Subject: Three-axis gantry robot for our hire fleet

Hello,

We rent small automation cells to electronics and device makers for pilot runs. We need a three-axis gantry robot that works on a bench: dispensing, soldering, inspecting and placing small parts. We would take 200 a year.

Tool and work must move relative to each other by at least 650 mm lengthwise, 420 mm across and 320 mm vertically. The tool weighs up to 3 kg, the work with its carrier up to 15 kg. We want 1 m/s in the level directions and 250 mm/s vertically. Positions should repeat within 0.05 mm. When the tool presses down with 30 N it should give no more than 0.1 mm.

Our tool plates stand upright and take four M5 screws, 50 mm wide by 54 mm high, and two 4 mm pins on a diagonal, 50 by 36 mm apart. Tool tips reach 120 mm below the middle of the plate. Carriers take two rows of three M5 screws, 44 mm apart in the row, with 112 mm between rows. Work and carrier stand up to 20 mm above their mounting face.

The robot itself, without work, tool or mating plugs, must fit 1,100 x 800 x 950 mm (length, width, height) on a flat bench that we drill to suit. Two people carry it, so 30 kg at most. Drives and controls sit in our separate 230 V cabinet, and the cell has an interlocked guard.

Hirers are hard on equipment. They run a loaded axis into its end at full speed, and it must survive that. They tear off any moving cable within reach, and drop screws and wire ends on everything. If the power fails, the tool must not fall. Between hires one technician has an hour to clean, grease and test a unit, and nothing should need adjusting again.

Our aim is about EUR 7,000 per robot, without the cabinet.

Regards,
Fleet engineering

# The design

**1. What the fleet asks of each axis**

I call the lengthwise axis X, the cross axis Y and the vertical one Z. Three cases size the robot:
- A loaded X overrun: 15 kg of work and about 1.8 kg of carriage at 1 m/s hold ½ × 16.8 × 1² = 8.4 J.
- Light work: 30 N downward, where stiffness counts.
- A tool driven into the work at the Z motor's peak thrust, where strength counts.

**2. Move the work, not the bridge**

A travelling bridge needs a motor, scale and rail on each side, kept in step, and drags the Y and Z cables along the bench. One table axis under a fixed bridge needs a single drive, which serves the price. A cantilever on one post saves a leg, but under the same load at its tip it bends 16 times as far as a beam on two supports does at mid-span (FL³/3EI against FL³/48EI).

The price of this choice is floor length: a carrier sweeps its own length plus the travel.

**3. Level axes with nothing to re-tension**

Belts are cheapest, but they need tensioners and checks between hires. Even with the travel cut to 420 mm, a screw on Y with a 49 mm coupling housing and a 153 mm servo in line makes the robot 684 - 50 + 49 + 153 = 836 mm wide, over the 800 allowed. Y therefore gets an iron-core linear motor inside its extrusion, with an optical scale of 1 µm, and X gets the same.

- X gives 80 N rated and 240 N peak. Peak stops the loaded table at 240 / 16.8 = 14 m/s², in 35 mm.
- Y gives 58 N rated and 174 N peak for about 11 kg.
- Travels are 750 and 470 mm.

**4. A vertical axis that stays up**

A linear motor on Z would drop the tool without power. A 12 x 5 ball screw, coupled directly to a 200 W servo with a brake, holds it. About 4 kg asks 4 × 9.81 × 0.005 / 2π = 0.03 N m.
- At 3,000 rpm the screw gives 250 mm/s.
- The rated 0.64 N m gives about 680 N at 85% efficiency; the peak is 2,040 N.
- The drive in the fleet's cabinet must cap the torque at the rated value, still about ten times what lifting and a 30 N press ask. Bridge and joints are sized for the peak all the same, in case a drive is set wrong.

The Z body stays at one height and only its carriage travels, by 358 mm. If the whole column moved, even one built 38 mm shorter for 320 mm of travel would rise to 825 - 38 + 320 = 1,107 mm, over the 950 allowed. In return the body's foot hangs 110 mm above the bench. With the table face at 83 mm, work has 27 mm to pass under it.

**5. A bridge beam on its side**

The beam's open face looks forward, so Z mounts on the Y carriage through flat plates, without an angle bracket. Two size 12 rails lie 57 mm apart. At peak thrust the tool face is about 112 mm ahead of the guide blocks:
- Each block sees 2,040 × 112 / 57 / 2 = 2.0 kN in or out, and 0.5 kN sideways. Its static rating is 5.88 kN.
- The lower rail ledge is 7 mm thick and reaches 8.5 mm from wall to rail centre. Over a 45 mm block that is 2,000 × 8.5 / (45 × 7² / 6) = 46 MPa.

The open channel holds motor, scale and cables, but it twists more than a closed tube. A tube would put all of these outside, within hirers' reach.

The legs are 70 x 12 mm flat bar, 390 mm high. The 12 mm leaves 3 mm of wall beside the M6 threads in the bottom edge.

**6. Two plates in the depth of one**

A saddle and an adapter join Z to Y. Stacked, they would be 24 mm deep and push the tool out. Halved into each other they take 12 mm. The adapter's 4 mm web is the thinnest section of this joint. At peak thrust 2,040 × 78.5 / 70 = 2.3 kN pulls on two of its M4 screws. With both ends of the 22 mm web held, this makes about 180 MPa beside the screw holes, against roughly 240 MPa yield. That holds for thrust in the plane of the tool face: a tip about 25 mm ahead of it brings the web to yield. The fleet must tell us how far its tips stand out, and the web may have to grow thicker. At the rated thrust it sees a third of these stresses.

**7. Ends that can be hit**

Each limit board has two light forks. The first slows the axis 41.5 mm before the absorber touches; the second, 40 mm further on, stops it. If both fail, a 15 J absorber with 10 mm stroke takes the blow, with the motor still pushing at its peak.
- X: 8.4 + 240 × 0.010 = 10.8 J, so 1,080 N on average goes into the end cap, about 560 N into each upper M4.
- Y: 5.4 + 174 × 0.010 = 7.1 J gives 710 N, through an end block that lies flat on the leg.
- Z: two polyurethane buffers at each end, which can give 4 mm before anything else meets.

**8. Cables inside, debris outside**

Energy chains run in troughs below the rail ledges. The tighter loop, on Y, has a radius of 31.5 mm, 7.5 times the thickest cable. The leads of both axes end in M12 sockets on the rear cap and the beam's back. Covers roof both tracks, and the carriages reach round them through side slots.

**9. Making it at 200 a year**

Six long sections repay an extrusion die: base or beam, and cover, for each axis. The die gives slots, troughs and ribs for nothing, so milling is left for seats, ends and threads. This is the main saving toward the price.

- 6063-T6 extrusions: sawn, milled where parts seat, drilled in jigs, anodised.
- 6061-T6 plates, legs, carriages and caps: milled from plate or bar in few set-ups.
- 304 sheet flags and sensor brackets: laser-cut, the flags bent.
- Bearing retainer: laser-cut S355, tapped. Spacers and lock nut: C45, turned.
- Orange cap: milled acetal, with no mould to pay for.
- Limit boards: FR4, etched, with the light forks soldered on.

**Bought**

Five rails with ten blocks, two linear motors with five track plates, two encoders, ball screw, bearings, coupling, servo, four absorbers, four buffers, two chains, eight light forks, two photo sensors, sockets and fasteners.

**Assembly**

1. Fit clips, scale, rails and boards to the X base; run the blocks on.
2. Build the carriage aside, run it on and screw it down. Lay the magnet plates one at a time, with the coil pushed clear.
3. Anchor the chain; add caps, then cover.
4. Build Y the same way, then dowel and screw on the legs.
5. Build Z: rail, nut block, screw, bearing housing. Tighten the nut's flange screws with the nut block near the top, so that the screw finds the bearings' axis. Then fit servo, carriage, front cover, bottom cap, orange cap and sensors.
6. Dowel and bolt table and bridge to one flat bench.
7. Screw saddle and adapter to Y, and Z to the adapter from behind; test limits slowly.

**Service**

Y's grease nipples are reached through the side slots, Z's through two 5 mm ports, X's with the work carrier and the cover off. The brushes and sweepers still to be added must let the grease gun in at Y and come away before X's cover. Dowels bring the main parts back to their places.

**Check against the brief**

- Travel 650 x 420 x 320: met, 750 x 470 x 358.
- Payloads and speeds: met by the drives' ratings. Before friction, X's 80 N brings 16.8 kg to 1 m/s in 105 mm and Y's 58 N brings 11 kg there in 95 mm; Z runs 250 mm/s at 3,000 rpm. Cycle heating to be tested.
- Repeat within 0.05 mm: to be tested. Peak Y force sways the legs 174 / 631 = 0.28 mm with both ends held square, and up to four times that if the feet rock. The tool must settle before it works.
- Give under 0.1 mm at 30 N down: estimated 0.03 to 0.05 mm, to be tested. At the rated 680 N it is about 0.7 to 1.1 mm, so this robot is accurate only under light forces.
- Tool and carrier faces: met, with four M5 at 50 x 54 mm and 4 mm pin holes 50 x 36 mm apart for the tool, and two rows of three M5, 44 mm apart and 112 mm between rows, for the carrier. The tool face's middle comes down to 192 mm, so a 120 mm tool reaches 72 mm, below the table face.
- Work 20 mm high: met, 27 mm free.
- Space of 1,100 x 800 x 950 mm: met, 965 x 684 x 825 mm, and 783 mm wide with Y at one end, where the servo's encoder plug passes the leg. The guard must allow for the carrier's sweep.
- 30 kg: about 27 kg by a count of all parts, to be weighed. That leaves 3 kg for brushes, sweepers, the servo's chain and the cable covers. Only the bench joins table and bridge, so they are carried as two parts, and the bench's dowel holes set how square X is to Y.
- Full-speed overruns: X and Y met on energy, 10.8 and 7.1 J against 15 J; Z's buffers to be tested.
- Tool driven into the work: peak thrust 325 mm along and 210 mm across from the table's centre would load an X block with 2,040 × (325 / 70 + 210 / 71) / 2 + 2,040 / 4 = 8.3 kN, above its 4.61 kN rating. The cabinet must therefore cap Z's torque at the rated 0.64 N m, which leaves 8.3 × 680 / 2,040 = 2.8 kN. The fleet has yet to confirm this cap. At full speed the turning motor and screw add a blow to this, which has to be tested.
- Moving cables out of reach: missed for the Z servo's two leads and their extensions, which run outside, and for a short run of sensor cable behind the adapter. Before release the servo's extensions must run in an enclosed energy chain on the bridge, and its leads and plugs, the rise beside the Z body and the sensor cable under covers that ride with the Y carriage. Whether chain and covers keep within the 800 mm of width, and what they add to Y's load, has to be worked out.
- Debris: missed. The covers keep falling screws off the magnets, but a screw can lie on X's flat top, 5 mm under the carrier, and fine steel dust can get in through the open side slots. Before release brush strips must close the slots, and the X table needs sweepers that clear the top ahead of the carrier. Whether the bristles fold into the 1 to 3 mm left above and below the carriages in the slots, whether they hold back the dust, and how much brushes and sweepers drag on the motors has to be tested. The model still lacks these brushes and sweepers, as well as the servo's enclosed chain and the cable covers that ride with the Y carriage.
- Tool held without power: met by the brake. The load turns the screw with only 0.03 N m, about a twentieth of the rated torque of the motor that the brake is made for. How far the tool sinks while it closes is to be tested.
- One-hour turnaround, and nothing to adjust again: to be tested. No belt needs tensioning.
- EUR 7,000: not costed, so still open; parts and assembly must be priced at 200 a year before release. The single table drive, the extrusions and the unmoulded cap serve it.



design.py (build123d, millimetres) builds the pieces and their assembly, and ends with product, the parts list, where each made piece names the folder of its shop programs. Its other words: bodies: what moves as one, the first standing still; joins: how the copies of a body hold; joints: a tree, each at 0 in the pose drawn; flexible: thin and springy; stops: copies that meet at the end of a range; couples: gears, screws, belts and cables; cables: drawn only; order: each copy with the way it comes from, and how far; show: about six seconds of the product at work; stands: false if it is held, hung or bolted down; mounted: what a wall, door or bench holds; carries: the load of its use; yearly: how many are made in a year; spec: the ratings, loads, sizes and flows of such a product; drives: what moves each axis; tools: tool points with their payload; unit: two parts of one bought reducer or screw. Part 1 of 3:

FILE: design.py
"""Three-axis fixed-bridge Cartesian robot: table axis X, cross axis Y between two legs, vertical axis Z on the Y carriage.

Each module has its own frame: x along its travel, y across it, z from its mounting face toward its carriage.
Pieces that close a module's end have the module's section in their x-y plane.
"""

import math
from collections import namedtuple
from types import SimpleNamespace as Sizes

from build123d import *


# ---------------------------------------------------------------- screws and holes
PITCH = {2.5: 0.45, 3: 0.5, 4: 0.7, 5: 0.8, 6: 1, 10: 1, 16: 1.5}
TAP_DRILL = {2.5: 2.05, 3: 2.5, 4: 3.3, 5: 4.2, 6: 5, 10: 9, 16: 14.5}
CLEARANCE = {2.5: 3.1, 3: 3.4, 4: 4.5, 5: 5.5}
COUNTERBORE = {2.5: 5, 3: 6, 4: 7.5, 5: 9}
CAP_HEAD = {2.5: (4.5, 2), 3: (5.5, 2.5), 4: (7, 3), 5: (8.5, 4)}  # ISO 4762: head, key
BUTTON_HEAD = {3: (5.7, 1.65, 2), 4: (7.6, 2.2, 2.5)}  # ISO 7380: head, height, key
SUNK_HEAD = {3: (6.72, 2), 4: (8.96, 2.5)}  # ISO 10642: head, key
DOWEL_D, DOWEL_L, BENCH_DOWEL = 4, 10, 6  # ISO 2338
TIGHT, SLIDING = 3.98, 4.02  # a dowel is pressed to the floor of one hole, and slides into the other
UP, DOWN = (0, 0, 1), (0, 0, -1)
LOW, HIGH = (Align.CENTER, Align.CENTER, Align.MIN), (Align.CENTER, Align.CENTER, Align.MAX)
SIDES = (-1, 1)

Holes = namedtuple("Holes", "kind d depth way places through head sink", defaults=(True, 0, 0))


def tapped(d, depth, way, places, through=False):
    return Holes("tapped", d, depth, way, places, through)


def reamed(d, depth, way, places, through=False):
    return Holes("reamed", d, depth, way, places, through)


def drilled(d, depth, way, places):
    return Holes("drilled", d, depth, way, places)


def counterbored(screw, depth, sink, way, places):
    return Holes("counterbored", CLEARANCE[screw], depth, way, places, True, COUNTERBORE[screw], sink)


def countersunk(screw, depth, way, places):
    return Holes("countersunk", CLEARANCE[screw], depth, way, places, True, SUNK_HEAD[screw][0])


def pilot(holes):
    """Diameter and depth of the drill that goes before a tap or reamer."""
    if holes.kind == "tapped":
        return TAP_DRILL[holes.d], holes.depth + 3 * PITCH[holes.d]
    return round(holes.d - 0.2, 1), holes.depth + 0.5


def at(z, points):
    return [(x, y, z) for x, y in points]


def row(pitch, count):
    return [(k - (count - 1) / 2) * pitch for k in range(count)]


def grid(xs, ys):
    return [(x, y) for y in ys for x in xs]


def pairs(*points):
    return [(side * x, y) for x, y in points for side in SIDES]


def both_sides(half):
    """A symmetric outline from its right half; a corner is (x, y) or (x, y, radius)."""
    return [*half, *[(-x, *rest) for x, *rest in reversed(half)]]


def oblong(x0, x1, y0, y1, r=0):
    return [(x0, y0, r), (x1, y0, r), (x1, y1, r), (x0, y1, r)]


# ---------------------------------------------------------------- sizes that the modules share
DIE_R = 0.5  # corners of the extrusions
EDGE = 0.8  # chamfer on plates
LEAD_IN = 0.5
SLOT = Sizes(mouth=3.4, lip=1.2, width=6, depth=4.5)  # side slot for DIN 562 M3 square nuts
SHEET, BEND_R = 1, 1
SOCKET = Sizes(thread=16, flange=20, face=4, tail=9, mate=12, core=8.4, deep=9)  # M12 socket, IEC 61076-2, potted onto its leads
RAIL_15 = Sizes(w=15, h=10, waist=12.6, pitch=40, sink=4.5, top=16, gap=4, block_w=32, block_l=42.1, steel_l=26.7, bx=20, by=25, deep=4, nipple=4)
RAIL_12 = Sizes(w=12, h=8, waist=10, pitch=25, sink=4.5, top=13, gap=3, block_w=27, block_l=45.4, steel_l=32.4, bx=20, by=20, deep=3.5, nipple=4)  # long blocks


def side_slot(face, height, depth=SLOT.depth):
    mouth, wide, lip, floor = SLOT.mouth / 2, SLOT.width / 2, face - SLOT.lip, face - depth
    lower = [(face, -mouth), (lip, -mouth), (lip, -wide), (floor, -wide)]
    return [(x, height + y, DIE_R) for x, y in lower + [(x, -y) for x, y in reversed(lower)]]


# ---------------------------------------------------------------- linear-motor modules X and Y
FLOOR, LEDGE_T = 6, 7
TRACK = Sizes(length=300, plate=5, magnet=3.2, pole=15, magnet_w=12, margin=7, screw_pitch=120)
COIL = Sizes(length=112, height=26, gap=0.8, holes=grid(row(60, 2), row(20, 2)), thread=6)
COIL_BOTTOM = FLOOR + TRACK.plate + TRACK.magnet + COIL.gap
COIL_TOP = COIL_BOTTOM + COIL.height
HEADER = Sizes(x=63, y=3, z=14, length=9)  # the coil's keyed socket
CARRIAGE_L, CARRIAGE_TOP = 114, 64
CARRIAGE_END = CARRIAGE_L / 2
ABSORBER = Sizes(thread=10, body=50, stroke=10, rod=3, button=8, button_l=5, flats=13, nut=3, z=52, hole=41)  # one in each end of a carriage
TO_LIMIT, TO_ABSORBER = 1.5, 3  # past the ends of the travel
HEAD = Sizes(length=15, width=8.4, height=13, gap=0.7, holes=(5, 11), grip=11.5)  # encoder read head, set to its gap with a shim
HEAD_PLUG = Sizes(width=10, height=5.5, length=4, wall=1.2, deep=2, z=5)
NOSE_Y, NOSE_R = 12.5, 4.5  # the carriage's nose carries the read head
SCALE_T, SCALE_W = 0.3, 6
CHAIN = Sizes(height=8, side=1.5, bar=1, pitch=10, window=5, bottom=18, bracket=24, floor=3, lug=6, lug_top=26,
              holes=(6, 15), start=24, links=6, trail=45)  # energy chain; it loops across the track, ahead of the coil
TROUGH = CHAIN.bottom - 0.5  # the chain runs between these shelves and the rail ledges
WIRE_CLIP, LOOM_Z = Sizes(side=8, height=2.8, wall=0.9), 11  # keeps fixed leads clear of what moves
FLAG = Sizes(t=1.5, front=-1, rear=53, bottom=11.5, arm=18.5, top=30, inner=7.5, outer=17, head=62.5, holes=grid([-11], (45, 59)))  # it also tows the chain
BOARD = Sizes(start=-29, end=35, outer=5, inner=5.5, thickness=1.6, forks=row(40, 2), holes=grid(row(16, 2), [2.75]), hole=2.7, socket=31.5)  # limit board
INTERRUPTER = Sizes(length=4, width=8.8, height=9, slot=4, floor=2.5)
ACCESS_D = 5  # for a key or a grease gun
LUG = Sizes(eye=8, hole=4.3, t=0.8, length=14, barrel=4, crimp=6, wire=1.7, inset=5)  # earth terminal
WASHER = Sizes(d=8, t=0.5, teeth=8)  # DIN 6797, bites through the anodising
COVER_SCREW, RIB_W = 4, 5


def nose(outer):
    return [(CARRIAGE_END, NOSE_Y, NOSE_R), (CARRIAGE_END + HEAD.length, NOSE_Y), (CARRIAGE_END + HEAD.length, outer)]


def linear_module(**given):
    """The sizes of a module, with all that follows from its rail, its motor and its travel."""
    m = Sizes(**given)
    first, last = m.travel
    m.ledge, m.shoulder = m.rail_y - m.rail.w / 2, m.rail_y + m.rail.w / 2
    m.under, m.deck = m.seat - LEDGE_T, m.seat + m.rail.top
    m.head_y, m.scale_z = m.ledge - SCALE_T - HEAD.gap - HEAD.width / 2, m.seat - LEDGE_T / 2
    m.nose, m.scale_l, m.earth = m.scale_z + HEAD.height / 2, last - first + 35, (m.length / 2 - LUG.inset, m.earth_y)
    m.contact = (first - TO_ABSORBER, last + TO_ABSORBER)
    m.switches = (first - TO_LIMIT + FLAG.front - BOARD.forks[0], last + TO_LIMIT + FLAG.rear - BOARD.forks[1])
    datum, face = m.rail_y - m.rail.block_w / 2, m.head_y + HEAD.width / 2  # the blocks of one rail lie against the spine; the others find their place
    m.spine = oblong(-CARRIAGE_END, CARRIAGE_END, 1 - datum, datum)
    m.keel = [*m.spine[:2], *nose(face), (CARRIAGE_END + 2, face), (CARRIAGE_END + 2, datum, 3.5), m.spine[3]]
    m.chain_r, m.chain_z = (m.fixed_run - m.moving_run) / 2, CHAIN.bottom + m.chain_w / 2
    m.bend, last_bend = ((first + x) / 2 - CHAIN.trail for x in (m.pose, m.contact[1] + ABSORBER.stroke))
    m.links = int((m.anchor - last_bend) // CHAIN.pitch)  # those that never leave the fixed run
    m.tow_holes = tapped(3, FLAG.t, (0, 1, 0), [(CHAIN.start + x, -m.lane - FLAG.t / 2, m.chain_z) for x in CHAIN.holes], True)
    anchor = [(m.anchor + x, m.fixed_run - (CHAIN.height + CHAIN.lug) / 2) for x in CHAIN.holes]
    m.anchor_holes = tapped(3, 7, UP, at(m.anchor_z, anchor), True)
    m.rail_holes = grid(row(m.rail.pitch, m.rail_screws), row(2 * m.rail_y, 2))
    m.blocks = grid(row(m.block_pitch, 2), row(2 * m.rail_y, 2))
    m.plate_holes = grid(row(TRACK.screw_pitch, 3), row(m.motor_w - TRACK.margin, 2))
    m.track_holes = [(x + dx, y) for x in row(TRACK.length, m.plates) for dx, y in m.plate_holes]
    m.board_holes = [(x + dx, y - m.lane) for x in m.switches for dx, y in BOARD.holes]
    m.body_holes = {
        "rails": tapped(3, LEDGE_T, DOWN, at(m.seat, m.rail_holes), True),
        "magnet track": tapped(3, FLOOR, UP, at(0, m.track_holes), True),
        "limit boards": tapped(2.5, FLOOR, UP, at(0, m.board_holes), True),
        "earth": tapped(4, FLOOR, UP, at(0, [m.earth]), True),
        "chain": counterbored(3, m.anchor_z, 3.3, UP, at(0, anchor)),
    }
    along = [x + dx for x in row(m.block_pitch, 2) for dx in row(m.rail.bx, 2)]
    inner, m.outer_screws = (grid(along, row(2 * m.rail_y + side * m.rail.by, 2)) for side in SIDES)
    m.carriage_holes = {
        "inner block screws": counterbored(3, CARRIAGE_TOP - m.deck, CARRIAGE_TOP - m.screw_seat, DOWN, at(CARRIAGE_TOP, inner)),
        "coil unit": counterbored(4, CARRIAGE_TOP - COIL_TOP, 8, DOWN, at(CARRIAGE_TOP, COIL.holes)),
        "read head": counterbored(2.5, m.deck_top - m.nose, m.deck_top - m.nose - HEAD.grip, DOWN, [(CARRIAGE_END + x, m.head_y, m.deck_top) for x in HEAD.holes]),
        "flag": tapped(3, 7, (-1, 0, 0), [(CARRIAGE_END, y, z) for y, z in FLAG.holes]),
        **{f"absorber {side}": tapped(ABSORBER.thread, ABSORBER.hole, (-side, 0, 0), [(side * CARRIAGE_END, 0, ABSORBER.z)]) for side in SIDES},
    }
    return m


def rib(inner, tip, root, outer_root):
    """A stiffener under a cover"""
    return [(inner, root, DIE_R), (inner, tip, DIE_R), (inner + RIB_W, tip, DIE_R), (inner + RIB_W, outer_root, 1)]


def end_holes(ends, screw, depth, ports, dowels):
    """Threads and dowel holes in both ends of an extrusion."""
    holes = {}
    for name, x, way in zip(("first", "second"), ends, ((1, 0, 0), (-1, 0, 0))):
        holes[f"{name} end"] = tapped(screw, depth, way, [(x, y, z) for y, z in ports])
        holes[f"{name} dowels"] = reamed(TIGHT, 6, way, [(x, y, z) for y, z in dowels])
    return holes


# Table axis
X = linear_module(length=928, half=60, wall_top=52, travel=(-372, 378), end_plate=0, rail=RAIL_15, rail_y=35.5, seat=38, rail_l=896, rail_screws=22, block_pitch=70,
                  screw_seat=60.5, deck_top=CARRIAGE_TOP, motor_w=44, plates=3, lane=27.75, gutter=39, wall=39, clips=(-265, -105, 55, 215, 375), earth_y=19,
                  chain_w=12, moving_run=-34, fixed_run=34, anchor=411, anchor_z=FLOOR, shelf=33.25,
                  wing_l=CARRIAGE_L, wing_y=56, wing_t=9, wing_top=83, pose=378)
X_MIDDLE = -160  # from the legs' front
X_PORTS, X_DOWELS = pairs((54, 33), (42.5, 24)), pairs((46, 33))
X_SECTION = both_sides([
    (X.half - 2, 0), (X.half - 2, 2, DIE_R), (X.half, 2, DIE_R), *side_slot(X.half, 26), (X.half, X.wall_top - 2, DIE_R), (X.half - 2, X.wall_top, DIE_R),
    (X.half - 5, X.wall_top, DIE_R), (X.half - 5, X.seat, 1), (X.shoulder + 3, X.seat, 1), (X.shoulder + 3, X.seat + 3, DIE_R), (X.shoulder, X.seat + 3),
    (X.shoulder, X.seat), (X.ledge, X.seat), (X.ledge, X.under), (X.wall, X.under, 1),
    (X.wall, TROUGH, DIE_R), (X.shelf, TROUGH, DIE_R), (X.shelf, TROUGH - 2, DIE_R), (X.gutter, TROUGH - 2, DIE_R), (X.gutter, FLOOR, 1)])
X_VOID = [(41.5, 8, 1), (57, 8, 1), (57, 20.5, 1), (53, 20.5, 1), (53, 28, 1), (47, 28, 1), (47, 19.5, 1), (41.5, 19.5, 1)]
X_VOIDS = [[(side * x, y, r) for x, y, r in X_VOID] for side in SIDES]
X.body_holes |= end_holes(row(X.length, 2), 4, 11, X_PORTS, X_DOWELS)
X_BENCH_Y = 49
X.body_holes["bench"] = tapped(6, 8, UP, at(0, grid(row(280, 4), row(2 * X_BENCH_Y, 2))), True)
X.body_holes["bench dowels"] = reamed(BENCH_DOWEL, 8, UP, at(0, pairs((350, X_BENCH_Y))), True)  # with the legs' dowels they keep X square to Y
X_DECK_HALF, X_FLUTE_D = X.wing_y + X.wing_t / 2, 9
X_DECK = [(-CARRIAGE_END, -X_DECK_HALF), (CARRIAGE_END, -X_DECK_HALF), *nose(X.ledge), (CARRIAGE_END, X.ledge, NOSE_R), (CARRIAGE_END, X_DECK_HALF), (-CARRIAGE_END, X_DECK_HALF)]
X_FLUTES = Holes("counterbored", X_FLUTE_D, X.wing_top - X.deck_top, DOWN, at(X.wing_top, X.outer_screws), True, X_FLUTE_D, X.wing_top - X.deck_top)  # in the wings, over the screws
X.carriage_holes["outer block screws"] = counterbored(3, X.deck_top - X.deck, X.deck_top - X.screw_seat, DOWN, at(X.deck_top, X.outer_screws))
X.carriage_holes["table"] = tapped(5, 10, DOWN, at(X.wing_top, grid(row(44, 3), row(2 * X.wing_y, 2))))
X.carriage_holes["outside flag"] = tapped(3, 5, (0, 1, 0), [(x, -X.wing_y - X.wing_t / 2, 63.5) for x in row(23, 2)])

X_TOP, X_COVER_T, X_COVER_EDGE = 78, 2.5, 66
X_CROWN = [(49, 70.5), (31, X_TOP)]
X_COVER_SECTION = both_sides([*rib(26, X_COVER_EDGE, X_TOP - X_COVER_T, 75.3), (47, 68.6, 1), (48, X_COVER_EDGE, DIE_R), (50.7, X_COVER_EDGE, DIE_R),
                              *[(*p, 1) for p in X_CROWN]])
X_COVER_INSET, X_COVER_PITCH = 8, 36
X_COVER_HOLES = drilled(CLEARANCE[COVER_SCREW], X_COVER_T, DOWN, at(X_TOP, grid(row(X.length - 2 * X_COVER_INSET, 2), row(X_COVER_PITCH, 2))))

CAP_T, CAP_CREASE, CAP_LEAN, CAP_EDGE = 12, 48, 15, 1  # the face leans back above the crease
CAP_OUTLINE = both_sides([(X.half, 0), (X.half, X.wall_top - 2), *X_CROWN])
CAP_BOSS, CAP_BOSS_L = oblong(-25, 25, CARRIAGE_TOP + 1, X_TOP - X_COVER_T, 2), 14  # carries the cover
CAP_SLOPE = Plane((0, CAP_CREASE, CAP_T), x_dir=(1, 0, 0), z_dir=(0, math.sin(math.radians(CAP_LEAN)), math.cos(math.radians(CAP_LEAN))))
CAP_RIM = [(x, (y - CAP_CREASE) / math.cos(math.radians(CAP_LEAN))) for x, y in CAP_OUTLINE[1:-1]]  # in the leaning face
FRONT_CAP_HOLES = {
    "base screws": counterbored(4, CAP_T, 4.5, DOWN, at(CAP_T, X_PORTS)),
    "dowels": reamed(SLIDING, 5, UP, at(0, X_DOWELS)),
    "cover": tapped(COVER_SCREW, CAP_BOSS[2][1] - CAP_BOSS[0][1], (0, -1, 0), [(x, X_TOP - X_COVER_T, -X_COVER_INSET) for x in row(X_COVER_PITCH, 2)], True),
}
X_SOCKETS = {"power": (3, 22), "signal": (28, 26), "limit": (-28, 13)}  # in the rear cap
REAR_CAP_HOLES = FRONT_CAP_HOLES | {"sockets": tapped(SOCKET.thread, CAP_T, DOWN, at(CAP_T, X_SOCKETS.values()), True)}

# Cross axis
Y = linear_module(length=660, half=46, wall_top=51, travel=(-235, 235), end_plate=5, rail=RAIL_12, rail_y=28.5, seat=41, rail_l=595, rail_screws=24, block_pitch=50,
                  screw_seat=59, deck_top=58, motor_w=36, plates=2, lane=23.75, gutter=30.5, wall=37, clips=(-135, -15, 105, 225), earth_y=-8,
                  chain_w=15, moving_run=-30, fixed_run=33, anchor=212, anchor_z=TROUGH, shelf=20,
                  wing_l=80, wing_y=41, wing_t=10, wing_top=75, pose=2)
LEG_H, LEG_W, LEG_T = 390, 70, 12
Y_HEIGHT = LEG_H - Y.half
Y_PORTS, Y_DOWELS = pairs((40, 6), (40, 39)), pairs((32, 37.5))
Y_SHOULDER_TOP = Y.seat + 2.3
Y_WALL = [(Y.half, 0, DIE_R), (Y.half, 7.3, DIE_R), (Y.half - 1.5, 7.3, DIE_R), (Y.half - 1.5, 9.7, DIE_R), (Y.half, 9.7, DIE_R), *side_slot(Y.half, 26.5, 3.5),
          (Y.half, Y.wall_top - 2, 1), (Y.half - 2, Y.wall_top, DIE_R), (Y.half - 3, Y.wall_top, DIE_R), (Y.half - 3, Y_SHOULDER_TOP, DIE_R), (Y.shoulder, Y_SHOULDER_TOP),
          (Y.shoulder, Y.seat), (Y.ledge, Y.seat), (Y.ledge, Y.under)]
Y_TOP_WALL = Y.moving_run - CHAIN.height / 2 - 1  # the chain lies on the lower wall and runs close under this one
Y_SECTION = [*Y_WALL, (Y.wall, Y.under, DIE_R), (Y.wall, TROUGH, DIE_R), (Y.shelf, TROUGH, 1), (Y.shelf, FLOOR, DIE_R), (-Y.gutter, FLOOR, 1), (-Y.gutter, TROUGH, 1),
             (Y_TOP_WALL, TROUGH, 1), (Y_TOP_WALL, Y.under, 1), *both_sides(Y_WALL)[len(Y_WALL):]]
Y_CELL = oblong(Y.shelf + 3, Y.wall - 2, FLOOR, TROUGH - 3, 1)  # closed, against twist
Y_BLOCK_SCREW = 12  # from the beam's end
Y_SOCKETS = {"power": (254, Y.fixed_run), "signal": (279, Y.fixed_run), "sensor": (304, Y.fixed_run)}  # in the beam's back, in line with the chain
Y_LIMIT_SOCKET = (311, 0)
Y.body_holes |= end_holes(row(Y.length, 2), 5, 12, Y_PORTS, Y_DOWELS)
Y.body_holes["end blocks"] = tapped(4, LEDGE_T, DOWN, at(Y.seat, grid(row(Y.length - 2 * Y_BLOCK_SCREW, 2), row(2 * Y.rail_y, 2))), True)
Y.body_holes["sockets"] = tapped(SOCKET.thread, 14, UP, at(0, Y_SOCKETS.values()))
Y.body_holes["limit socket"] = tapped(SOCKET.thread, FLOOR, UP, at(0, [Y_LIMIT_SOCKET]), True)
Y_RIB = 23  # beside it the blocks' grease nipples lie open to the slots
Y_DECK = [(-CARRIAGE_END, -Y_RIB), (-Y.wing_l / 2, -Y_RIB, NOSE_R), (-Y.wing_l / 2, -Y.half), (Y.wing_l / 2, -Y.half), (Y.wing_l / 2, -Y_RIB, NOSE_R), (CARRIAGE_END, -Y_RIB),
          *nose(Y_RIB), (Y.wing_l / 2, Y_RIB, NOSE_R), (Y.wing_l / 2, Y.half), (-Y.wing_l / 2, Y.half), (-Y.wing_l / 2, Y_RIB, NOSE_R), (-CARRIAGE_END, Y_RIB)]
SADDLE_SCREWS, SADDLE_DOWELS = grid(row(26, 3), row(2 * Y.wing_y, 2)), [(7.5 * side, Y.wing_y * side) for side in SIDES]
Y.carriage_holes["outer block screws"] = counterbored(3, Y.wing_top - Y.deck, Y.wing_top - Y.screw_seat, DOWN, at(Y.wing_top, Y.outer_screws))._replace(head=7)
Y.carriage_holes["saddle"] = tapped(4, 10, DOWN, at(Y.wing_top, SADDLE_SCREWS))
Y.carriage_holes["dowels"] = reamed(TIGHT, 6, DOWN, at(Y.wing_top, SADDLE_DOWELS))

Y_TOP, Y_COVER = 69.5, Sizes(t=2, half=34, lip=27, edge=59, r=9.5, inset=13, pitch=20)
Y_COVER_SECTION = both_sides([(Y_COVER.lip, Y_TOP - Y_COVER.t, 3), (Y_COVER.lip, Y_COVER.edge, DIE_R), (Y_COVER.half, Y_COVER.edge, DIE_R), (Y_COVER.half, Y_TOP, Y_COVER.r)])
Y_COVER_HOLES = drilled(CLEARANCE[COVER_SCREW], Y_COVER.t, DOWN, at(Y_TOP, grid(row(Y.length - 2 * Y_COVER.inset, 2), row(Y_COVER.pitch, 2))))
END_BLOCK = Sizes(length=18, half=Y.shoulder - 0.1, foot=5, boss=14, top=Y_TOP - Y_COVER.t)  # its plate lies on the leg and takes the absorber's blow
END_BLOCK_OUTLINE = both_sides([(END_BLOCK.half, Y.seat), (END_BLOCK.half, Y.seat + END_BLOCK.foot), (END_BLOCK.boss, END_BLOCK.top)])
END_BLOCK_LUGS = [*[oblong(side * (Y.ledge + 0.5), side * END_BLOCK.half, Y.seat, Y.seat + END_BLOCK.foot) for side in SIDES],
                  oblong(-END_BLOCK.boss, END_BLOCK.boss, Y_COVER.edge, END_BLOCK.top)]
END_BLOCK_HOLES = {
    "feet": drilled(CLEARANCE[4], END_BLOCK.foot, (0, -1, 0), [(x, Y.seat + END_BLOCK.foot, -Y_BLOCK_SCREW) for x in row(2 * Y.rail_y, 2)]),
    "cover": tapped(COVER_SCREW, END_BLOCK.top - Y_COVER.edge, (0, -1, 0), [(x, END_BLOCK.top, -Y_COVER.inset) for x in row(Y_COVER.pitch, 2)], True),
}

LEG_OUTLINE = oblong(-Y.half, Y_HEIGHT, 0, LEG_W, 1)


def leg_holes(side):
    return {
        "beam screws": counterbored(5, LEG_T, 5.3, (0, 0, -side), at(side * LEG_T, Y_PORTS)),
        "dowels": reamed(SLIDING, 5, (0, 0, side), at(0, Y_DOWELS)),
        "bench": tapped(6, 12, (-1, 0, 0), [(Y_HEIGHT, LEG_W / 2 + y, side * LEG_T / 2) for y in row(25, 3)]),
        "bench dowels": reamed(BENCH_DOWEL, 8, (-1, 0, 0), [(Y_HEIGHT, LEG_W / 2 + y, side * LEG_T / 2) for y in row(25, 2)]),
    }


# ---------------------------------------------------------------- saddle and adapter, halved into each other
PLATE_T, LAP = 12, 4
ADAPTER_L, ADAPTER_W, LAP_PLAY = 234, 70, 0.1
LAP_SCREWS, LAP_DOWELS = grid(row(48, 2), row(44, 2)), pairs((32, 0))
BACK_SCREWS, BACK_DOWELS = grid((-104, -76, 76, 104), row(40, 2)), [(-90, 14), (90, 14)]
LEAD_HOLE, LEAD_HOLE_D = (-60, -22.3), 5  # the sensors' leads leave the Z body here
PLUG_HOLE_D = 13  # their plug passes through the adapter
TRUNK = Sizes(side=8, height=4, wall=0.9, y=16, z=48.5, angle=30)  # clip and slope of their cable on the Y carriage's nose
BUSH = Sizes(bore=3, squeeze=0.04, inlet_l=4.5)  # lines the leads' holes
INLINE = Sizes(width=11, height=7, socket=14, length=8, wall=1, deep=6)  # parts the sensors' leads when Z comes off
SADDLE_OUTLINE = oblong(-Y.wing_l / 2, Y.wing_l / 2, -Y.half, Y.half, 1)
ADAPTER_OUTLINE = oblong(-ADAPTER_L / 2, ADAPTER_L / 2, (LAP_PLAY - ADAPTER_W) / 2, (ADAPTER_W - LAP_PLAY) / 2, 1)
SADDLE_HOLES = {
    "carriage screws": counterbored(4, PLATE_T - LAP, 4.3, DOWN, at(PLATE_T - LAP, SADDLE_SCREWS)),
    "dowels": reamed(SLIDING, PLATE_T - LAP, DOWN, at(PLATE_T - LAP, SADDLE_DOWELS), True),
    "adapter": tapped(4, PLATE_T - LAP, DOWN, at(PLATE_T - LAP, [(y, x) for x, y in LAP_SCREWS]), True),
    "adapter dowels": reamed(TIGHT, PLATE_T - LAP, DOWN, at(PLATE_T - LAP, [(y, x) for x, y in LAP_DOWELS]), True),
}
ADAPTER_HOLES = {
    "saddle screws": countersunk(4, LAP, DOWN, at(0, LAP_SCREWS)),
    "saddle dowels": reamed(SLIDING, LAP, DOWN, at(0, LAP_DOWELS), True),
    "dowels": reamed(TIGHT, 6, DOWN, at(0, BACK_DOWELS)),
    "body screws": counterbored(5, PLATE_T, 5.3, UP, at(-PLATE_T, BACK_SCREWS)),
    "sensor plug": drilled(PLUG_HOLE_D, PLATE_T, UP, at(-PLATE_T, [LEAD_HOLE])),
}

# ---------------------------------------------------------------- ball-screw module Z; lengths from the body's lower end
Z = Sizes(length=509, bottom=114, half=32, inside=24.5, wall_top=54.5, floor=9, slot=38, inlet=27.5, screw=39, rail_l=480, rail_at=242, rail_screws=12,
          carriage=433, up=3, down=355, sensors=(71.5, 437.5), clips=(90, 250, 415))
Z_MOUNT = Y_HEIGHT - Z.bottom
BUFFER = Sizes(d=12, length=8, stud=4, stud_length=6)  # each can give 4 before anything else meets
Z_PORTS, Z_DOWELS = pairs((28, 4.5), (28, 50)), pairs((18, 4.5))
Z_GROOVE = RAIL_15.w / 2 + 0.05
Z_SECTION = both_sides([(Z.half, 0, 1), *side_slot(Z.half, Z.slot), (Z.half, Z.wall_top, 1), (Z.inside, Z.wall_top, 3.5), (Z.inside, Z.slot - 5, 2),
                        (Z.half - 3.5, Z.slot - 9, 2), (Z.half - 3.5, Z.floor, 2), (Z_GROOVE, Z.floor), (Z_GROOVE, FLOOR)])
Z_RAIL_HOLES = [(Z.rail_at + x, 0) for x in row(RAIL_15.pitch, Z.rail_screws)]
Z_BODY_HOLES = end_holes((0, Z.length), 3, 10, Z_PORTS, Z_DOWELS) | {
    "rail": tapped(3, FLOOR, UP, at(0, Z_RAIL_HOLES), True),
    "adapter": tapped(5, Z.floor, UP, [(Z_MOUNT + x, y, 0) for x, y in BACK_SCREWS], True),
    "adapter dowels": reamed(SLIDING, 5, UP, [(Z_MOUNT + x, y, 0) for x, y in BACK_DOWELS]),
    "lead outlet": drilled(LEAD_HOLE_D, Z.floor, UP, [(Z_MOUNT + LEAD_HOLE[0], LEAD_HOLE[1], 0)]),
    "lead inlets": drilled(LEAD_HOLE_D, Z.half - Z.inside, (0, 1, 0), [(x, -Z.half, Z.inlet) for x in Z.sensors]),
    "grease ports": drilled(ACCESS_D, Z.half - Z.inside, (0, -1, 0), [(380, Z.half, z) for z in (FLOOR + RAIL_15.top - 3, Z.screw)]),  # for blocks and nut
}

Z_COVER = Sizes(half=29, back=58.5, edge=62, front=63.5, flat=12, tongue=20.4, play=0.1)
Z_COVER_SECTION = both_sides([(Z_COVER.half, Z_COVER.back, DIE_R), (Z_COVER.half, Z_COVER.edge, 1), (Z_COVER.flat, Z_COVER.front)])
LIP_L, LIP_BACK, TONGUE_L = 10, 55, 5  # the lips of housing and bottom cap take the cover's tongues
SLOT_BACK, SLOT_FRONT = Z_COVER.back - Z_COVER.play, Z_COVER.front + Z_COVER.play
COVER_SLOT = [(23, SLOT_BACK, 2), (23, SLOT_FRONT, 2), (-14, SLOT_FRONT), (-Z_COVER.tongue, SLOT_FRONT + 1.1, 1.6),
              (-Z_COVER.tongue, SLOT_BACK - 2.6, 1.6), (-15, SLOT_BACK)]  # a set screw pushes the tongue against its flared end
COVER_SLOT_DEPTH = TONGUE_L + 0.3
COVER_SET_SCREW, SET_SCREW_INSET = (Z_COVER.back + Z_COVER.front) / 2, 3.5

BALL_SCREW = Sizes(d=12, lead=5, journal=8, journal_l=31, thread_l=8, fine=1, drive=6, drive_l=10, land=8.5, land_l=1, tail=6, tail_l=7, groove=5.7, groove_w=0.8)
BALL_NUT = Sizes(d=24, length=21, flange=40, flange_t=10, flats=30, circle=32)
FIXED_BEARING, FLOATING_BEARING = Sizes(bore=8, d=22, width=7), Sizes(bore=6, d=15, width=5, tight=0.007, land=8.9, shield=9.3)  # 708 and 696
SPACER_D, SPACER_BORE, SPACER_L = 11.5, 8.1, 5
LOCK_NUT = Sizes(flats=14, r=3, height=6)
COUPLING = Sizes(d=30, length=31, hub=10, screw=10.5)  # each shaft ends with its hub, clear of the discs
SERVO = Sizes(side=66, flange=9, flat=21, case=114, length=153, rear=63, lid=4, pilot=50, pilot_l=3, circle=70, shaft=14, shaft_l=30, key=5)  # pilot, holes and shaft of the 60 series, on a wider case
POWER_BOX, ENCODER_BOX = Sizes(width=31, z0=78, z1=107, out=44), Sizes(width=31, z0=130, z1=152, out=48, lead=135, gland=3)


def round_screw(circle):
    """Four places on the diagonals of a circle about the ball screw."""
    return grid(row(circle / math.sqrt(2), 2), [Z.screw + y for y in row(circle / math.sqrt(2), 2)])


HOUSING = Sizes(height=49, half=36.5, depth=75, corner=2, lip=65.5, slope=30, slope_start=2, boss_l=31.5, boss_half=24.2, boss_back=20,
                chamber=34, chamber_floor=-3, passage=18)
HOUSING_OUTLINE = both_sides([(HOUSING.half - HOUSING.corner, 0), (HOUSING.half, HOUSING.corner), (HOUSING.half, HOUSING.depth - HOUSING.corner),
                              (HOUSING.half - HOUSING.corner, HOUSING.depth)])
HOUSING_BOSS = oblong(-HOUSING.boss_half, HOUSING.boss_half, HOUSING.boss_back, LIP_BACK - 1, 3)  # pilots in the body
HOUSING_LIP = both_sides([(HOUSING.boss_half, HOUSING.boss_back, 3), (HOUSING.boss_half, LIP_BACK, 4.5), (Z_COVER.half, LIP_BACK), (Z_COVER.half, HOUSING.lip, 1)])
COUPLING_AT = HOUSING.height - SERVO.shaft_l + COUPLING.hub - COUPLING.length  # from the housing's foot
SHOULDER = COUPLING_AT - BALL_SCREW.journal_l  # of the ball screw
SEAT_FLOOR = SHOULDER + SPACER_L
RINGS_TOP = SEAT_FLOOR + 2 * FIXED_BEARING.width
POCKET_FLOOR = RINGS_TOP - 0.4  # the outer rings stand proud even at their narrowest, so the retainer clamps them
LOCK_NUT_AT = RINGS_TOP + SPACER_L
NUT_KEY = LOCK_NUT_AT + LOCK_NUT.height / 2  # a key reaches each set screw in turn from behind
Z_BODY_HOLES["lock nut key"] = drilled(ACCESS_D, FLOOR, UP, [(Z.length + NUT_KEY, 0, 0)])
RETAINER_T, RETAINER_BORE, RETAINER_SCREWS = 6, 19, grid(row(21, 2), [Z.screw + y for y in row(19, 2)])  # its screws pull close beside the outer rings
RETAINER_OUTLINE = oblong(-20, 20, Z.screw - 13.5, Z.screw + 13.5, 8)
RETAINER_POCKET = oblong(-20.5, 20.5, Z.screw - 14, Z.screw + 14, 8.5)
RETAINER_HOLES = tapped(3, RETAINER_T, DOWN, at(RETAINER_T, RETAINER_SCREWS), True)
Z_BUFFERS = pairs((16.5, Z.screw))
HOUSING_HOLES = {
    "motor": tapped(5, 13, DOWN, at(HOUSING.height, round_screw(SERVO.circle))),
    "body screws": counterbored(3, HOUSING.height, 40, DOWN, at(HOUSING.height, Z_PORTS)),
    "dowels": reamed(SLIDING, 5, UP, at(0, Z_DOWELS)),
    "retainer screws": countersunk(3, HOUSING.boss_l + POCKET_FLOOR, UP, at(-HOUSING.boss_l, RETAINER_SCREWS)),
    "buffers": tapped(BUFFER.stud, 8, UP, at(-HOUSING.boss_l, Z_BUFFERS)),
    "coupling keys": drilled(3.5, 26, (0, 1, 0), [(COUPLING.screw, 0, COUPLING_AT + z) for z in (COUPLING.hub / 2, COUPLING.length - COUPLING.hub / 2)]),
    "lock nut key": drilled(3, 6, (0, 1, 0), [(0, HOUSING.boss_back, NUT_KEY)]),
    "cover": tapped(3, 7, (-1, 0, 0), [(Z_COVER.half, COVER_SET_SCREW, SET_SCREW_INSET - LIP_L)], True),
}
LOCK_NUT_HOLES = [tapped(3, 4, way, [(-way[0] * LOCK_NUT.flats / 2, -way[1] * LOCK_NUT.flats / 2, LOCK_NUT.height / 2)], True) for way in ((0, 1, 0), (-1, 0, 0))]

FOOT = Sizes(flange=4, boss_l=5, boss_back=27, lip=66.5, slope=30, edge=2, play=1.1, relief=12, relief_depth=3.1)  # bottom cap
FOOT_TOP = FOOT.boss_l + LIP_L
FOOT_OUTLINE = both_sides([(Z.half, 0, 1), (Z.half, Z.wall_top, 1), (Z_COVER.half, Z.wall_top + 3, 3.5), (Z_COVER.half, FOOT.lip, 1)])
FOOT_BOSS = both_sides([(HOUSING.boss_half, FOOT.boss_back, 3), (HOUSING.boss_half, LIP_BACK, 3.5), (Z_COVER.half, LIP_BACK), (Z_COVER.half, FOOT.lip, 1)])
FOOT_LIP = both_sides([(Z_COVER.half, LIP_BACK), (Z_COVER.half, FOOT.lip, 1)])
FOOT_HOLES = {
    "body screws": countersunk(3, FOOT.flange, UP, at(-FOOT.flange, Z_PORTS)),
    "dowels": reamed(SLIDING, FOOT.flange, DOWN, at(0, Z_DOWELS), True),
    "buffers": tapped(BUFFER.stud, FOOT.flange + FOOT.boss_l, DOWN, at(FOOT.boss_l, Z_BUFFERS), True),
    "cover": tapped(3, 7, (-1, 0, 0), [(Z_COVER.half, COVER_SET_SCREW, FOOT_TOP - SET_SCREW_INSET)], True),
}
THREAD_L = Z.length + SHOULDER - FOOT.boss_l
Z_COVER_L, Z_COVER_AT = Z.length - LIP_L - FOOT_TOP + 2 * TONGUE_L, (Z.length - LIP_L + FOOT_TOP) / 2
TONGUE_ROOT = Z_COVER_L / 2 - TONGUE_L - 0.5
TONGUE = [(TONGUE_ROOT, Z_COVER.half + 2), (TONGUE_ROOT, 18.6, 1.6), (TONGUE_ROOT + 3, Z_COVER.tongue), (Z_COVER_L / 2 - LEAD_IN, Z_COVER.tongue),
          (Z_COVER_L / 2, Z_COVER.tongue - LEAD_IN)]
Z_COVER_PLAN = both_sides([*[(x, -y, *r) for x, y, *r in TONGUE], *reversed(TONGUE)])

# The nut floats in its bore; its flange screws are tightened last, with the carriage near the top, so that the screw finds the bearings' axis
NUT_BLOCK = Sizes(length=88.5, half=22, top=55, blocks=(-25, -73.5), passage=16, bore=BALL_NUT.d + 0.6, seat=BALL_NUT.length + 0.5, lip=2)
NUT_BLOCK_OUTLINE = oblong(-NUT_BLOCK.length, 0, -NUT_BLOCK.half, NUT_BLOCK.half)
NUT_BLOCK_LIP = oblong(-NUT_BLOCK.length, 0, -NUT_BLOCK.half, -RAIL_15.block_w / 2)  # datum for the guide blocks
NUT_BLOCK_REBATE = Sizes(length=10, depth=1)  # passes the bottom cap's lip
NUT_AT = FOOT.boss_l + BUFFER.length + Z.down + NUT_BLOCK.length  # the block's upper face, which takes the nut's flange
NUT_BLOCK_BOTTOM = FLOOR + RAIL_15.top
SLIDER = Sizes(length=86, half=32.5, opening=17.5, top=70, gap=0.5)  # Z carriage
PAD = Sizes(length=21, width=14, r=1.5, top=74.5, places=grid(row(50.5, 2), row(50, 2)))
TUNNEL = Sizes(half=Z_COVER.half + SLIDER.gap, floor=Z_COVER.back - SLIDER.gap, roof=Z_COVER.front + SLIDER.gap)
SLIDER_SCREWS, SLIDER_DOWELS = grid((-33, -19, -3), row(27, 2)), [(-4, 7), (-26, -7)]
SIDE_SCREWS = [(x, 67) for x in row(8, 2)]
NUT_BLOCK_HOLES = {
    "guide blocks": counterbored(3, NUT_BLOCK.top - NUT_BLOCK_BOTTOM, 26.5, DOWN,
                                 at(NUT_BLOCK.top, grid([x + dx for x in NUT_BLOCK.blocks for dx in row(RAIL_15.bx, 2)], row(RAIL_15.by, 2)))),
    "carriage": tapped(3, 6, DOWN, [(Z.carriage - NUT_AT + x, y, NUT_BLOCK.top) for x, y in SLIDER_SCREWS]),
    "dowels": reamed(TIGHT, 7, DOWN, [(Z.carriage - NUT_AT + x, y, NUT_BLOCK.top) for x, y in SLIDER_DOWELS]),
    "ball nut": tapped(4, 7.5, (-1, 0, 0), [(0, y, z) for y, z in round_screw(BALL_NUT.circle)]),
}
SLIDER_HOLES = {
    "tool": tapped(5, 6.5, DOWN, at(PAD.top, grid(row(54, 2), row(50, 2)))),  # blind, so that no screw or pin reaches the cover
    "tool dowels": reamed(DOWEL_D, 6, DOWN, at(PAD.top, [(18, -25), (-18, 25)])),
    "block screws": countersunk(3, TUNNEL.floor - NUT_BLOCK.top, DOWN, at(TUNNEL.floor, SLIDER_SCREWS)),
    "block dowels": reamed(SLIDING, TUNNEL.floor - NUT_BLOCK.top, DOWN, at(TUNNEL.floor, SLIDER_DOWELS), True),
    **{f"cap {side}": tapped(3, 7, (0, -side, 0), [(x, side * SLIDER.half, z) for x, z in SIDE_SCREWS]) for side in SIDES},
}
HOOD = Sizes(length=118, half=35, back=61, face=74, slope=30, run=4.5, play=0.1)  # orange cap
HOOD_OUTLINE = oblong(-HOOD.length / 2, HOOD.length / 2, -HOOD.half, HOOD.half, 1)
HOOD_POCKET = oblong(-SLIDER.length / 2 - 5, SLIDER.length / 2 + 5, -SLIDER.half - HOOD.play, SLIDER.half + HOOD.play, 4.5)
HOOD_HOLES = [drilled(CLEARANCE[3], 3, (0, -side, 0), [(x, side * HOOD.half, z) for x, z in SIDE_SCREWS]) for side in SIDES]


def pad_outlines(play=0):
    dx, dy = PAD.length / 2 + play, PAD.width / 2 + play
    return [oblong(x - dx, x + dx, y - dy, y + dy, PAD.r + play) for x, y in PAD.places]


SENSOR = Sizes(thick=5, front=19.5, rear=15.5, height=17, ear=33, ear_w=8, ear_t=3, pitch=25, slot=5, slot_depth=11, lead_hole=4)
SENSOR_BRACKET_OUTLINE = both_sides([(4, -14, 1), (4, -4.5, 1), (SENSOR.ear / 2 + 0.5, -4.5, 3), (SENSOR.ear / 2 + 0.5, 4.5, 3), (4, 4.5, 1), (4, 15, 1)])
Z_FLAG = Sizes(width=16, foot=71.5, r=2, knee=62, angle=60, tip=48, offset=Z.half + SHEET + (SENSOR.height - SHEET) / 2 - HOOD.half)  # the joggle slants


# ---------------------------------------------------------------- features
def shape(corners, plane=Plane.XY):
    """A face on the plane, from corners (x, y) or (x, y, radius)."""
    with BuildSketch() as sketch:
        with BuildLine():
            Polyline(*[c[:2] for c in corners], close=True)
        make_face()
        for r in {c[2] for c in corners if len(c) > 2 and c[2]}:
            fillet([sketch.vertices().sort_by_distance((*c[:2], 0))[0] for c in corners if c[2:] == (r,)], r)
    face = sketch.face()
    return plane * (face if face.normal_at().Z > 0 else -face)


def layer(corners, z0, z1, mode=Mode.ADD):
    extrude(shape(corners, Plane.XY.offset(z0)), z1 - z0, mode=mode)


def length_of(section, x0, x1, mode=Mode.ADD):
    extrude(shape(section, Plane.YZ.offset(x0)), x1 - x0, mode=mode)


def disc(d, z0, z1, centre=(0, 0), mode=Mode.ADD):
    with Locations((*centre, z0)):
        Cylinder(d / 2, z1 - z0, align=LOW, mode=mode)


def seat(d, z0, z1, centre):
    """A bore that opens upward, with its lead-in."""
    disc(d, z0, z1, centre, Mode.SUBTRACT)
    with Locations((*centre, z1)):
        Cone(d / 2, d / 2 + LEAD_IN, LEAD_IN, align=HIGH, mode=Mode.SUBTRACT)


def mouths(holes, sunk=0):
    return [Location(Plane(Vector(p) + Vector(holes.way) * sunk, z_dir=-Vector(holes.way))) for p in holes.places]


def drill(*sets):
    for holes in sets:
        with Locations(*mouths(holes)):
            Cylinder(holes.d / 2, holes.depth, align=HIGH, mode=Mode.SUBTRACT)
            if holes.kind == "counterbored":
                Cylinder(holes.head / 2, holes.sink, align=HIGH, mode=Mode.SUBTRACT)
            elif holes.kind == "countersunk":
                Cone(holes.d / 2, holes.head / 2, (holes.head - holes.d) / 2, align=HIGH, mode=Mode.SUBTRACT)
            elif not holes.through:
                Cylinder(pilot(holes)[0] / 2, pilot(holes)[1], align=HIGH, mode=Mode.SUBTRACT)


def tan(degrees):
    return math.tan(math.radians(degrees))


def wing_outlines(m):
    return [oblong(-m.wing_l / 2, m.wing_l / 2, y - m.wing_t / 2, y + m.wing_t / 2) for y in row(2 * m.wing_y, 2)]


def along_carriage(half):
    return oblong(-CARRIAGE_END, CARRIAGE_END, -half, half)


# ---------------------------------------------------------------- made pieces of X and Y
def make_x_base():
    with BuildPart() as base:
        length_of(X_SECTION, -X.length / 2, X.length / 2)
        for void in X_VOIDS:
            length_of(void, -X.length / 2, X.length / 2, Mode.SUBTRACT)
        drill(*X.body_holes.values())
    return base.part


def make_x_cover():
    with BuildPart() as cover:
        length_of(X_COVER_SECTION, 0.2 - X.length / 2, X.length / 2 - 0.2)
        drill(X_COVER_HOLES)
    return cover.part


def end_cap(holes):
    with BuildPart() as cap:
        layer(CAP_OUTLINE, 0, CAP_T)
        for side in SIDES:  # the chamfers beside the upright face
            split(bisect_by=Plane((side * (X.half - CAP_EDGE), 0, CAP_T), z_dir=(side, 0, 1)), keep=Keep.BOTTOM)
        split(bisect_by=Plane((0, CAP_EDGE, CAP_T), z_dir=(0, -1, 1)), keep=Keep.BOTTOM)
        split(bisect_by=CAP_SLOPE, keep=Keep.BOTTOM)
        for a, b in zip(CAP_RIM, CAP_RIM[1:]):  # the chamfer round the leaning face
            out = (CAP_SLOPE.x_dir * (b[1] - a[1]) - CAP_SLOPE.y_dir * (b[0] - a[0])).normalized()
            split(bisect_by=Plane(CAP_SLOPE.from_local_coords(a) - out * CAP_EDGE, z_dir=out + CAP_SLOPE.z_dir), keep=Keep.BOTTOM)
        layer(CAP_BOSS, -CAP_BOSS_L, 0)
        drill(*holes.values())
    return cap.part


def make_x_front_cap():
    return end_cap(FRONT_CAP_HOLES)


def make_x_rear_cap():
    return end_cap(REAR_CAP_HOLES)


def make_x_carriage():
    with BuildPart() as carriage:
        layer(X.keel, COIL_TOP, X.deck)
        layer(X_DECK, X.deck, X.deck_top)
        for wing in wing_outlines(X):
            layer(wing, X.deck_top, X.wing_top)
        drill(X_FLUTES, *X.carriage_holes.values())
    return carriage.part


def make_y_beam():
    with BuildPart() as beam:
        length_of(Y_SECTION, -Y.length / 2, Y.length / 2)
        length_of(Y_CELL, -Y.length / 2, Y.length / 2, Mode.SUBTRACT)
        drill(*Y.body_holes.values())
    return beam.part


def make_y_cover():
    with BuildPart() as cover:
        length_of(Y_COVER_SECTION, 0.2 - Y.length / 2, Y.length / 2 - 0.2)
        drill(Y_COVER_HOLES)
    return cover.part


def make_y_end_block():
    with BuildPart() as block:
        layer(END_BLOCK_OUTLINE, -Y.end_plate, 0)
        for lug in END_BLOCK_LUGS:
            layer(lug, -END_BLOCK.length, -Y.end_plate)
        drill(*END_BLOCK_HOLES.values())
    return block.part


def make_y_carriage():
    with BuildPart() as carriage:
        layer(Y.keel, COIL_TOP, Y.deck)
        layer(oblong(CARRIAGE_END, CARRIAGE_END + HEAD.length, 0, Y_RIB), COIL_TOP, Y.nose, Mode.SUBTRACT)  # seat of the read head
        layer(Y_DECK, Y.deck, Y.deck_top)
        layer(along_carriage(Y_RIB), Y.deck_top, CARRIAGE_TOP)
        for wing in wing_outlines(Y):
            layer(wing, Y.deck_top, Y.wing_top)
        drill(*Y.carriage_holes.values())
    return carriage.part


def leg(side):
    with BuildPart() as plate:
        layer(LEG_OUTLINE, 0, side * LEG_T)
        chamfer(plate.faces().filter_by(Axis.Z).edges(), EDGE)
        drill(*leg_holes(side).values())
    return plate.part


def make_near_leg():
    return leg(-1)


def make_far_leg():
    return leg(1)


def flag_upright(m):
    """What lies on the carriage's end, as far as the bend of the blade."""
    bend = 1.5 * FLAG.t - m.lane
    return [(bend, FLAG.top), (-FLAG.outer, COIL_TOP, 2), (-FLAG.outer, FLAG.head, 2), (-FLAG.inner, FLAG.head, 2), (-FLAG.inner, FLAG.arm, 2), (bend, FLAG.arm)]


def flag(m):
    inner, outer, back = FLAG.t / 2 - m.lane, -FLAG.t / 2 - m.lane, CARRIAGE_END + FLAG.t
    with BuildPart() as sheet:
        length_of(flag_upright(m), CARRIAGE_END, back)
        layer([(back, -FLAG.outer), (CARRIAGE_END, -FLAG.outer), (CARRIAGE_END, inner, FLAG.t), (FLAG.front, inner), (FLAG.front, outer), (back, outer, 2 * FLAG.t)], FLAG.arm, FLAG.top)
        layer(oblong(FLAG.front, FLAG.rear, outer, inner), FLAG.bottom, FLAG.arm)
        drill(drilled(CLEARANCE[3], FLAG.t, (1, 0, 0), [(CARRIAGE_END, y, z) for y, z in FLAG.holes]), m.tow_holes)
    return sheet.part


def make_x_flag():
    return flag(X)


def make_y_flag():
    return flag(Y)


def make_limit_board():
    """Its screws lie to one side, where a key reaches them past the rail."""
    with BuildPart() as board:
        layer(oblong(BOARD.start, BOARD.end, -BOARD.outer, BOARD.inner), 0, BOARD.thickness)
        drill(drilled(BOARD.hole, BOARD.thickness, UP, at(0, BOARD.holes)))
    return board.part


def make_saddle_plate():
    with BuildPart() as plate:
        layer(SADDLE_OUTLINE, 0, PLATE_T)
        chamfer(plate.faces().filter_by(Axis.Z).edges(), EDGE)
        layer(oblong(-ADAPTER_W / 2, ADAPTER_W / 2, -Y.half, Y.half), PLATE_T - LAP, PLATE_T, Mode.SUBTRACT)
        drill(*SADDLE_HOLES.values())
    return plate.part


def make_adapter_plate():
    with BuildPart() as plate:
        layer(ADAPTER_OUTLINE, -PLATE_T, 0)
        chamfer(plate.faces().filter_by(Axis.Z).edges(), EDGE)
        layer(oblong(-Y.half - LAP_PLAY, Y.half + LAP_PLAY, -ADAPTER_W / 2, ADAPTER_W / 2), -PLATE_T, -LAP, Mode.SUBTRACT)
        drill(*ADAPTER_HOLES.values())
    return plate.part


# ---------------------------------------------------------------- made pieces of Z
def make_z_body():
    with BuildPart() as body:
        length_of(Z_SECTION, 0, Z.length)
        drill(*Z_BODY_HOLES.values())
    return body.part


def make_z_cover():
    with BuildPart() as cover:
        length_of(Z_COVER_SECTION, -Z_COVER_L / 2, Z_COVER_L / 2)
        layer(Z_COVER_PLAN, Z_COVER.back, Z_COVER.front, Mode.INTERSECT)
    return cover.part


def make_motor_housing():
    h, centre = HOUSING, (0, Z.screw)
    with BuildPart() as housing:
        layer(HOUSING_OUTLINE, 0, h.height)
        length_of([(h.lip, 0), (h.depth, 0), (h.depth, h.slope_start + (h.depth - h.lip) / tan(h.slope)), (h.lip, h.slope_start)], -h.half, h.half, Mode.SUBTRACT)
        for side in SIDES:  # it flares from the body's width
            flare = [(side * Z.half, 0), (side * h.half, 0), (side * h.half, (h.half - Z.half) / tan(h.slope))]
            extrude(shape(flare, Plane.XZ), -h.depth, mode=Mode.SUBTRACT)
        layer(HOUSING_LIP, -LIP_L, 0)
        layer(HOUSING_BOSS, -h.boss_l, -LIP_L)
        chamfer(housing.faces().sort_by(Axis.Z)[0].edges(), LEAD_IN)
        layer(COVER_SLOT, -LIP_L, COVER_SLOT_DEPTH - LIP_L, Mode.SUBTRACT)
        seat(SERVO.pilot, h.height - SERVO.pilot_l - 1, h.height, centre)
        disc(h.chamber, h.chamber_floor, h.height, centre, Mode.SUBTRACT)
        layer(RETAINER_POCKET, POCKET_FLOOR, h.height, Mode.SUBTRACT)
        seat(FIXED_BEARING.d, SEAT_FLOOR, POCKET_FLOOR, centre)
        disc(h.passage, -h.boss_l, SEAT_FLOOR, centre, Mode.SUBTRACT)
        drill(*HOUSING_HOLES.values())
    return housing.part

def make_bottom_cap():
    f, centre = FOOT, (0, Z.screw)
    with BuildPart() as cap:
        layer(FOOT_OUTLINE, -f.flange, 0)
        layer(FOOT_BOSS, 0, f.boss_l)
        layer(FOOT_LIP, f.boss_l, FOOT_TOP)
        length_of([(Z.wall_top, -f.flange), (f.lip, -f.flange), (f.lip, (f.lip - Z.wall_top) * tan(f.slope) - f.flange)], -Z.half, Z.half, Mode.SUBTRACT)
        length_of([(f.lip - f.edge, FOOT_TOP), (f.lip, FOOT_TOP - f.edge), (f.lip, FOOT_TOP)], -Z.half, Z.half, Mode.SUBTRACT)
        layer(COVER_SLOT, FOOT_TOP - COVER_SLOT_DEPTH, FOOT_TOP, Mode.SUBTRACT)
        seat(FLOATING_BEARING.d, -f.play, f.boss_l, centre)  # deeper than the bearing, which floats
        disc(f.relief, -f.relief_depth, 0, centre, Mode.SUBTRACT)
        drill(*FOOT_HOLES.values())
    return cap.part


def make_nut_block():
    with BuildPart() as block:
        layer(NUT_BLOCK_OUTLINE, NUT_BLOCK_BOTTOM, NUT_BLOCK.top)
        layer(NUT_BLOCK_LIP, NUT_BLOCK_BOTTOM - NUT_BLOCK.lip, NUT_BLOCK_BOTTOM)
        rebate = oblong(-NUT_BLOCK.length, NUT_BLOCK_REBATE.length - NUT_BLOCK.length, -NUT_BLOCK.half, NUT_BLOCK.half)
        layer(rebate, NUT_BLOCK.top - NUT_BLOCK_REBATE.depth, NUT_BLOCK.top, Mode.SUBTRACT)
        with Locations(Plane.YZ * Pos(0, Z.screw)):
            CounterBoreHole(NUT_BLOCK.passage / 2, NUT_BLOCK.bore / 2, NUT_BLOCK.seat)
            Cone(NUT_BLOCK.bore / 2, NUT_BLOCK.bore / 2 + LEAD_IN, LEAD_IN, align=HIGH, mode=Mode.SUBTRACT)
        drill(*NUT_BLOCK_HOLES.values())
    return block.part


def make_z_carriage():
    s, t = SLIDER, TUNNEL
    with BuildPart() as carriage:
        length_of(both_sides([(s.half, NUT_BLOCK.top), (s.half, s.top), (s.opening, s.top), (s.opening, t.roof), (t.half, t.roof), (t.half, t.floor)]), -s.length / 2, s.length / 2)
        for pad in pad_outlines():
            layer(pad, s.top, PAD.top)
        drill(*SLIDER_HOLES.values())
    return carriage.part


def make_orange_cap():
    end = HOOD.length / 2
    with BuildPart() as cap:
        layer(HOOD_OUTLINE, HOOD.back, HOOD.face)
        chamfer(cap.faces().sort_by(Axis.Z)[-1].edges(), EDGE)
        for side in SIDES:
            slope = [(side * (end - HOOD.run), HOOD.face), (side * end, HOOD.face), (side * end, HOOD.face - HOOD.run / tan(HOOD.slope))]
            extrude(shape(slope, Plane.XZ), HOOD.half, both=True, mode=Mode.SUBTRACT)
        layer(HOOD_POCKET, HOOD.back, SLIDER.top, Mode.SUBTRACT)
        layer(oblong(-end, end, -TUNNEL.half, TUNNEL.half), HOOD.back, TUNNEL.roof, Mode.SUBTRACT)
        for window in pad_outlines(2 * HOOD.play):
            layer(window, SLIDER.top, HOOD.face, Mode.SUBTRACT)
        drill(*HOOD_HOLES)
    return cap.part


def make_z_flag():
    f, outer = Z_FLAG, BEND_R + SHEET
    ankle, shift = f.knee - f.offset / tan(f.angle), SHEET * tan(f.angle / 2)
    with BuildPart() as sheet:
        length_of([(0, f.foot), (0, f.knee, outer), (-f.offset, ankle, BEND_R), (-f.offset, f.tip), (-f.offset - SHEET, f.tip),
                   (-f.offset - SHEET, ankle + shift, outer), (-SHEET, f.knee + shift, BEND_R), (-SHEET, f.foot)], -f.width / 2, f.width / 2)
        fillet(sheet.edges().filter_by(Axis.Y).group_by(Axis.Z)[-1], f.r)
        drill(drilled(CLEARANCE[3], SHEET, (0, -1, 0), [(x, 0, z) for x, z in SIDE_SCREWS]))
    return sheet.part


def make_sensor_bracket():
    with BuildPart() as sheet:
        layer(SENSOR_BRACKET_OUTLINE, 0, SHEET)
        drill(drilled(CLEARANCE[3], SHEET, UP, [(x, 0, 0) for x in row(SENSOR.pitch, 2)]), drilled(SENSOR.lead_hole, SHEET, UP, [(0, Z.inlet - Z.slot, 0)]))
    return sheet.part


def make_bearing_retainer():
    with BuildPart() as plate:
        layer(RETAINER_OUTLINE, 0, RETAINER_T)
        disc(RETAINER_BORE, 0, RETAINER_T, (0, Z.screw), Mode.SUBTRACT)
        drill(RETAINER_HOLES)
    return plate.part


def make_spacer():
    with BuildPart() as sleeve:
        disc(SPACER_D, 0, SPACER_L)
        Hole(SPACER_BORE / 2)
    return sleeve.part


def make_lock_nut():
    half = LOCK_NUT.flats / 2
    with BuildPart() as nut:
        layer(oblong(-half, half, -half, half, LOCK_NUT.r), 0, LOCK_NUT.height)
        Hole(BALL_SCREW.journal / 2)  # M8 x 1
        drill(*LOCK_NUT_HOLES)
    return nut.part


# ---------------------------------------------------------------- bought units
def rail_section(rail, play=0):
    w, n, h = rail.w / 2 + play, rail.waist / 2 + play, rail.h
    return both_sides([(w, 0), (w, 0.45 * h + play), (n, 0.58 * h), (n, 0.68 * h), (w, 0.8 * h - play), (w, 0.95 * h + play), (w - 0.05 * h, h + play)])


def make_rail(rail, length, screws):
    with BuildPart() as bar:
        length_of(rail_section(rail), -length / 2, length / 2)
        drill(counterbored(3, rail.h, rail.sink, DOWN, [(x, 0, rail.h) for x in row(rail.pitch, screws)]))
    return bar.part


def block_threads(rail):
    return tapped(3, rail.deep, DOWN, at(rail.top, grid(row(rail.bx, 2), row(rail.by, 2))), True)


def make_guide_block(rail, elbow=0):
    half = rail.block_w / 2
    with BuildPart() as block:
        length_of(oblong(-half, half, rail.gap, rail.top, 0.4), -rail.steel_l / 2, rail.steel_l / 2)
        length_of(oblong(0.4 - half, half - 0.4, rail.gap, rail.top - 0.5), -rail.block_l / 2, rail.block_l / 2)  # ball returns and seals
        length_of(rail_section(rail, 0.1), -rail.block_l / 2, rail.block_l / 2, Mode.SUBTRACT)
        if rail.nipple:
            with Locations(Plane.YZ.offset(rail.block_l / 2) * Pos(0, (rail.h + rail.top) / 2)):  # grease nipple
                Cylinder(1.8, rail.nipple if elbow else rail.nipple / 2, align=LOW)
                with Locations(Location((0, 0, rail.nipple / 2), (0, elbow, 0))):
                    Cylinder(1.4, rail.nipple if elbow else rail.nipple / 2, align=LOW)
        drill(block_threads(rail))
    return block.part


def make_magnet_plate(m):
    with BuildPart() as track:
        Box(TRACK.length - 0.2, m.motor_w, TRACK.plate, align=LOW)
        with Locations(*[(x, 0, TRACK.plate) for x in row(TRACK.pole, TRACK.length // TRACK.pole)]):
            Box(TRACK.magnet_w, m.motor_w - 2 * TRACK.margin, TRACK.magnet, align=LOW)
        drill(drilled(CLEARANCE[3], TRACK.plate, UP, at(0, m.plate_holes)))
    return track.part


COIL_THREADS = tapped(4, COIL.thread, DOWN, at(COIL.height, COIL.holes), True)
HEAD_THREADS = tapped(2.5, 5, DOWN, [(x, 0, HEAD.height) for x in HEAD.holes], True)
COIL_SOCKET = Location((HEADER.x, HEADER.y, HEADER.z), (-90, 0, 0))
HEAD_SOCKET = Location((HEAD.length / 2, -HEAD.width / 2, HEAD.height - HEAD_PLUG.z), (-90, 0, 0))


def keyed_nose(plug, play=0):
    x, y = plug.width / 2 - plug.wall + play, plug.height / 2 - plug.wall + play
    return [(-x, -y), (x, -y), (x, y - 1.5), (x - 1.5, y), (-x, y)]
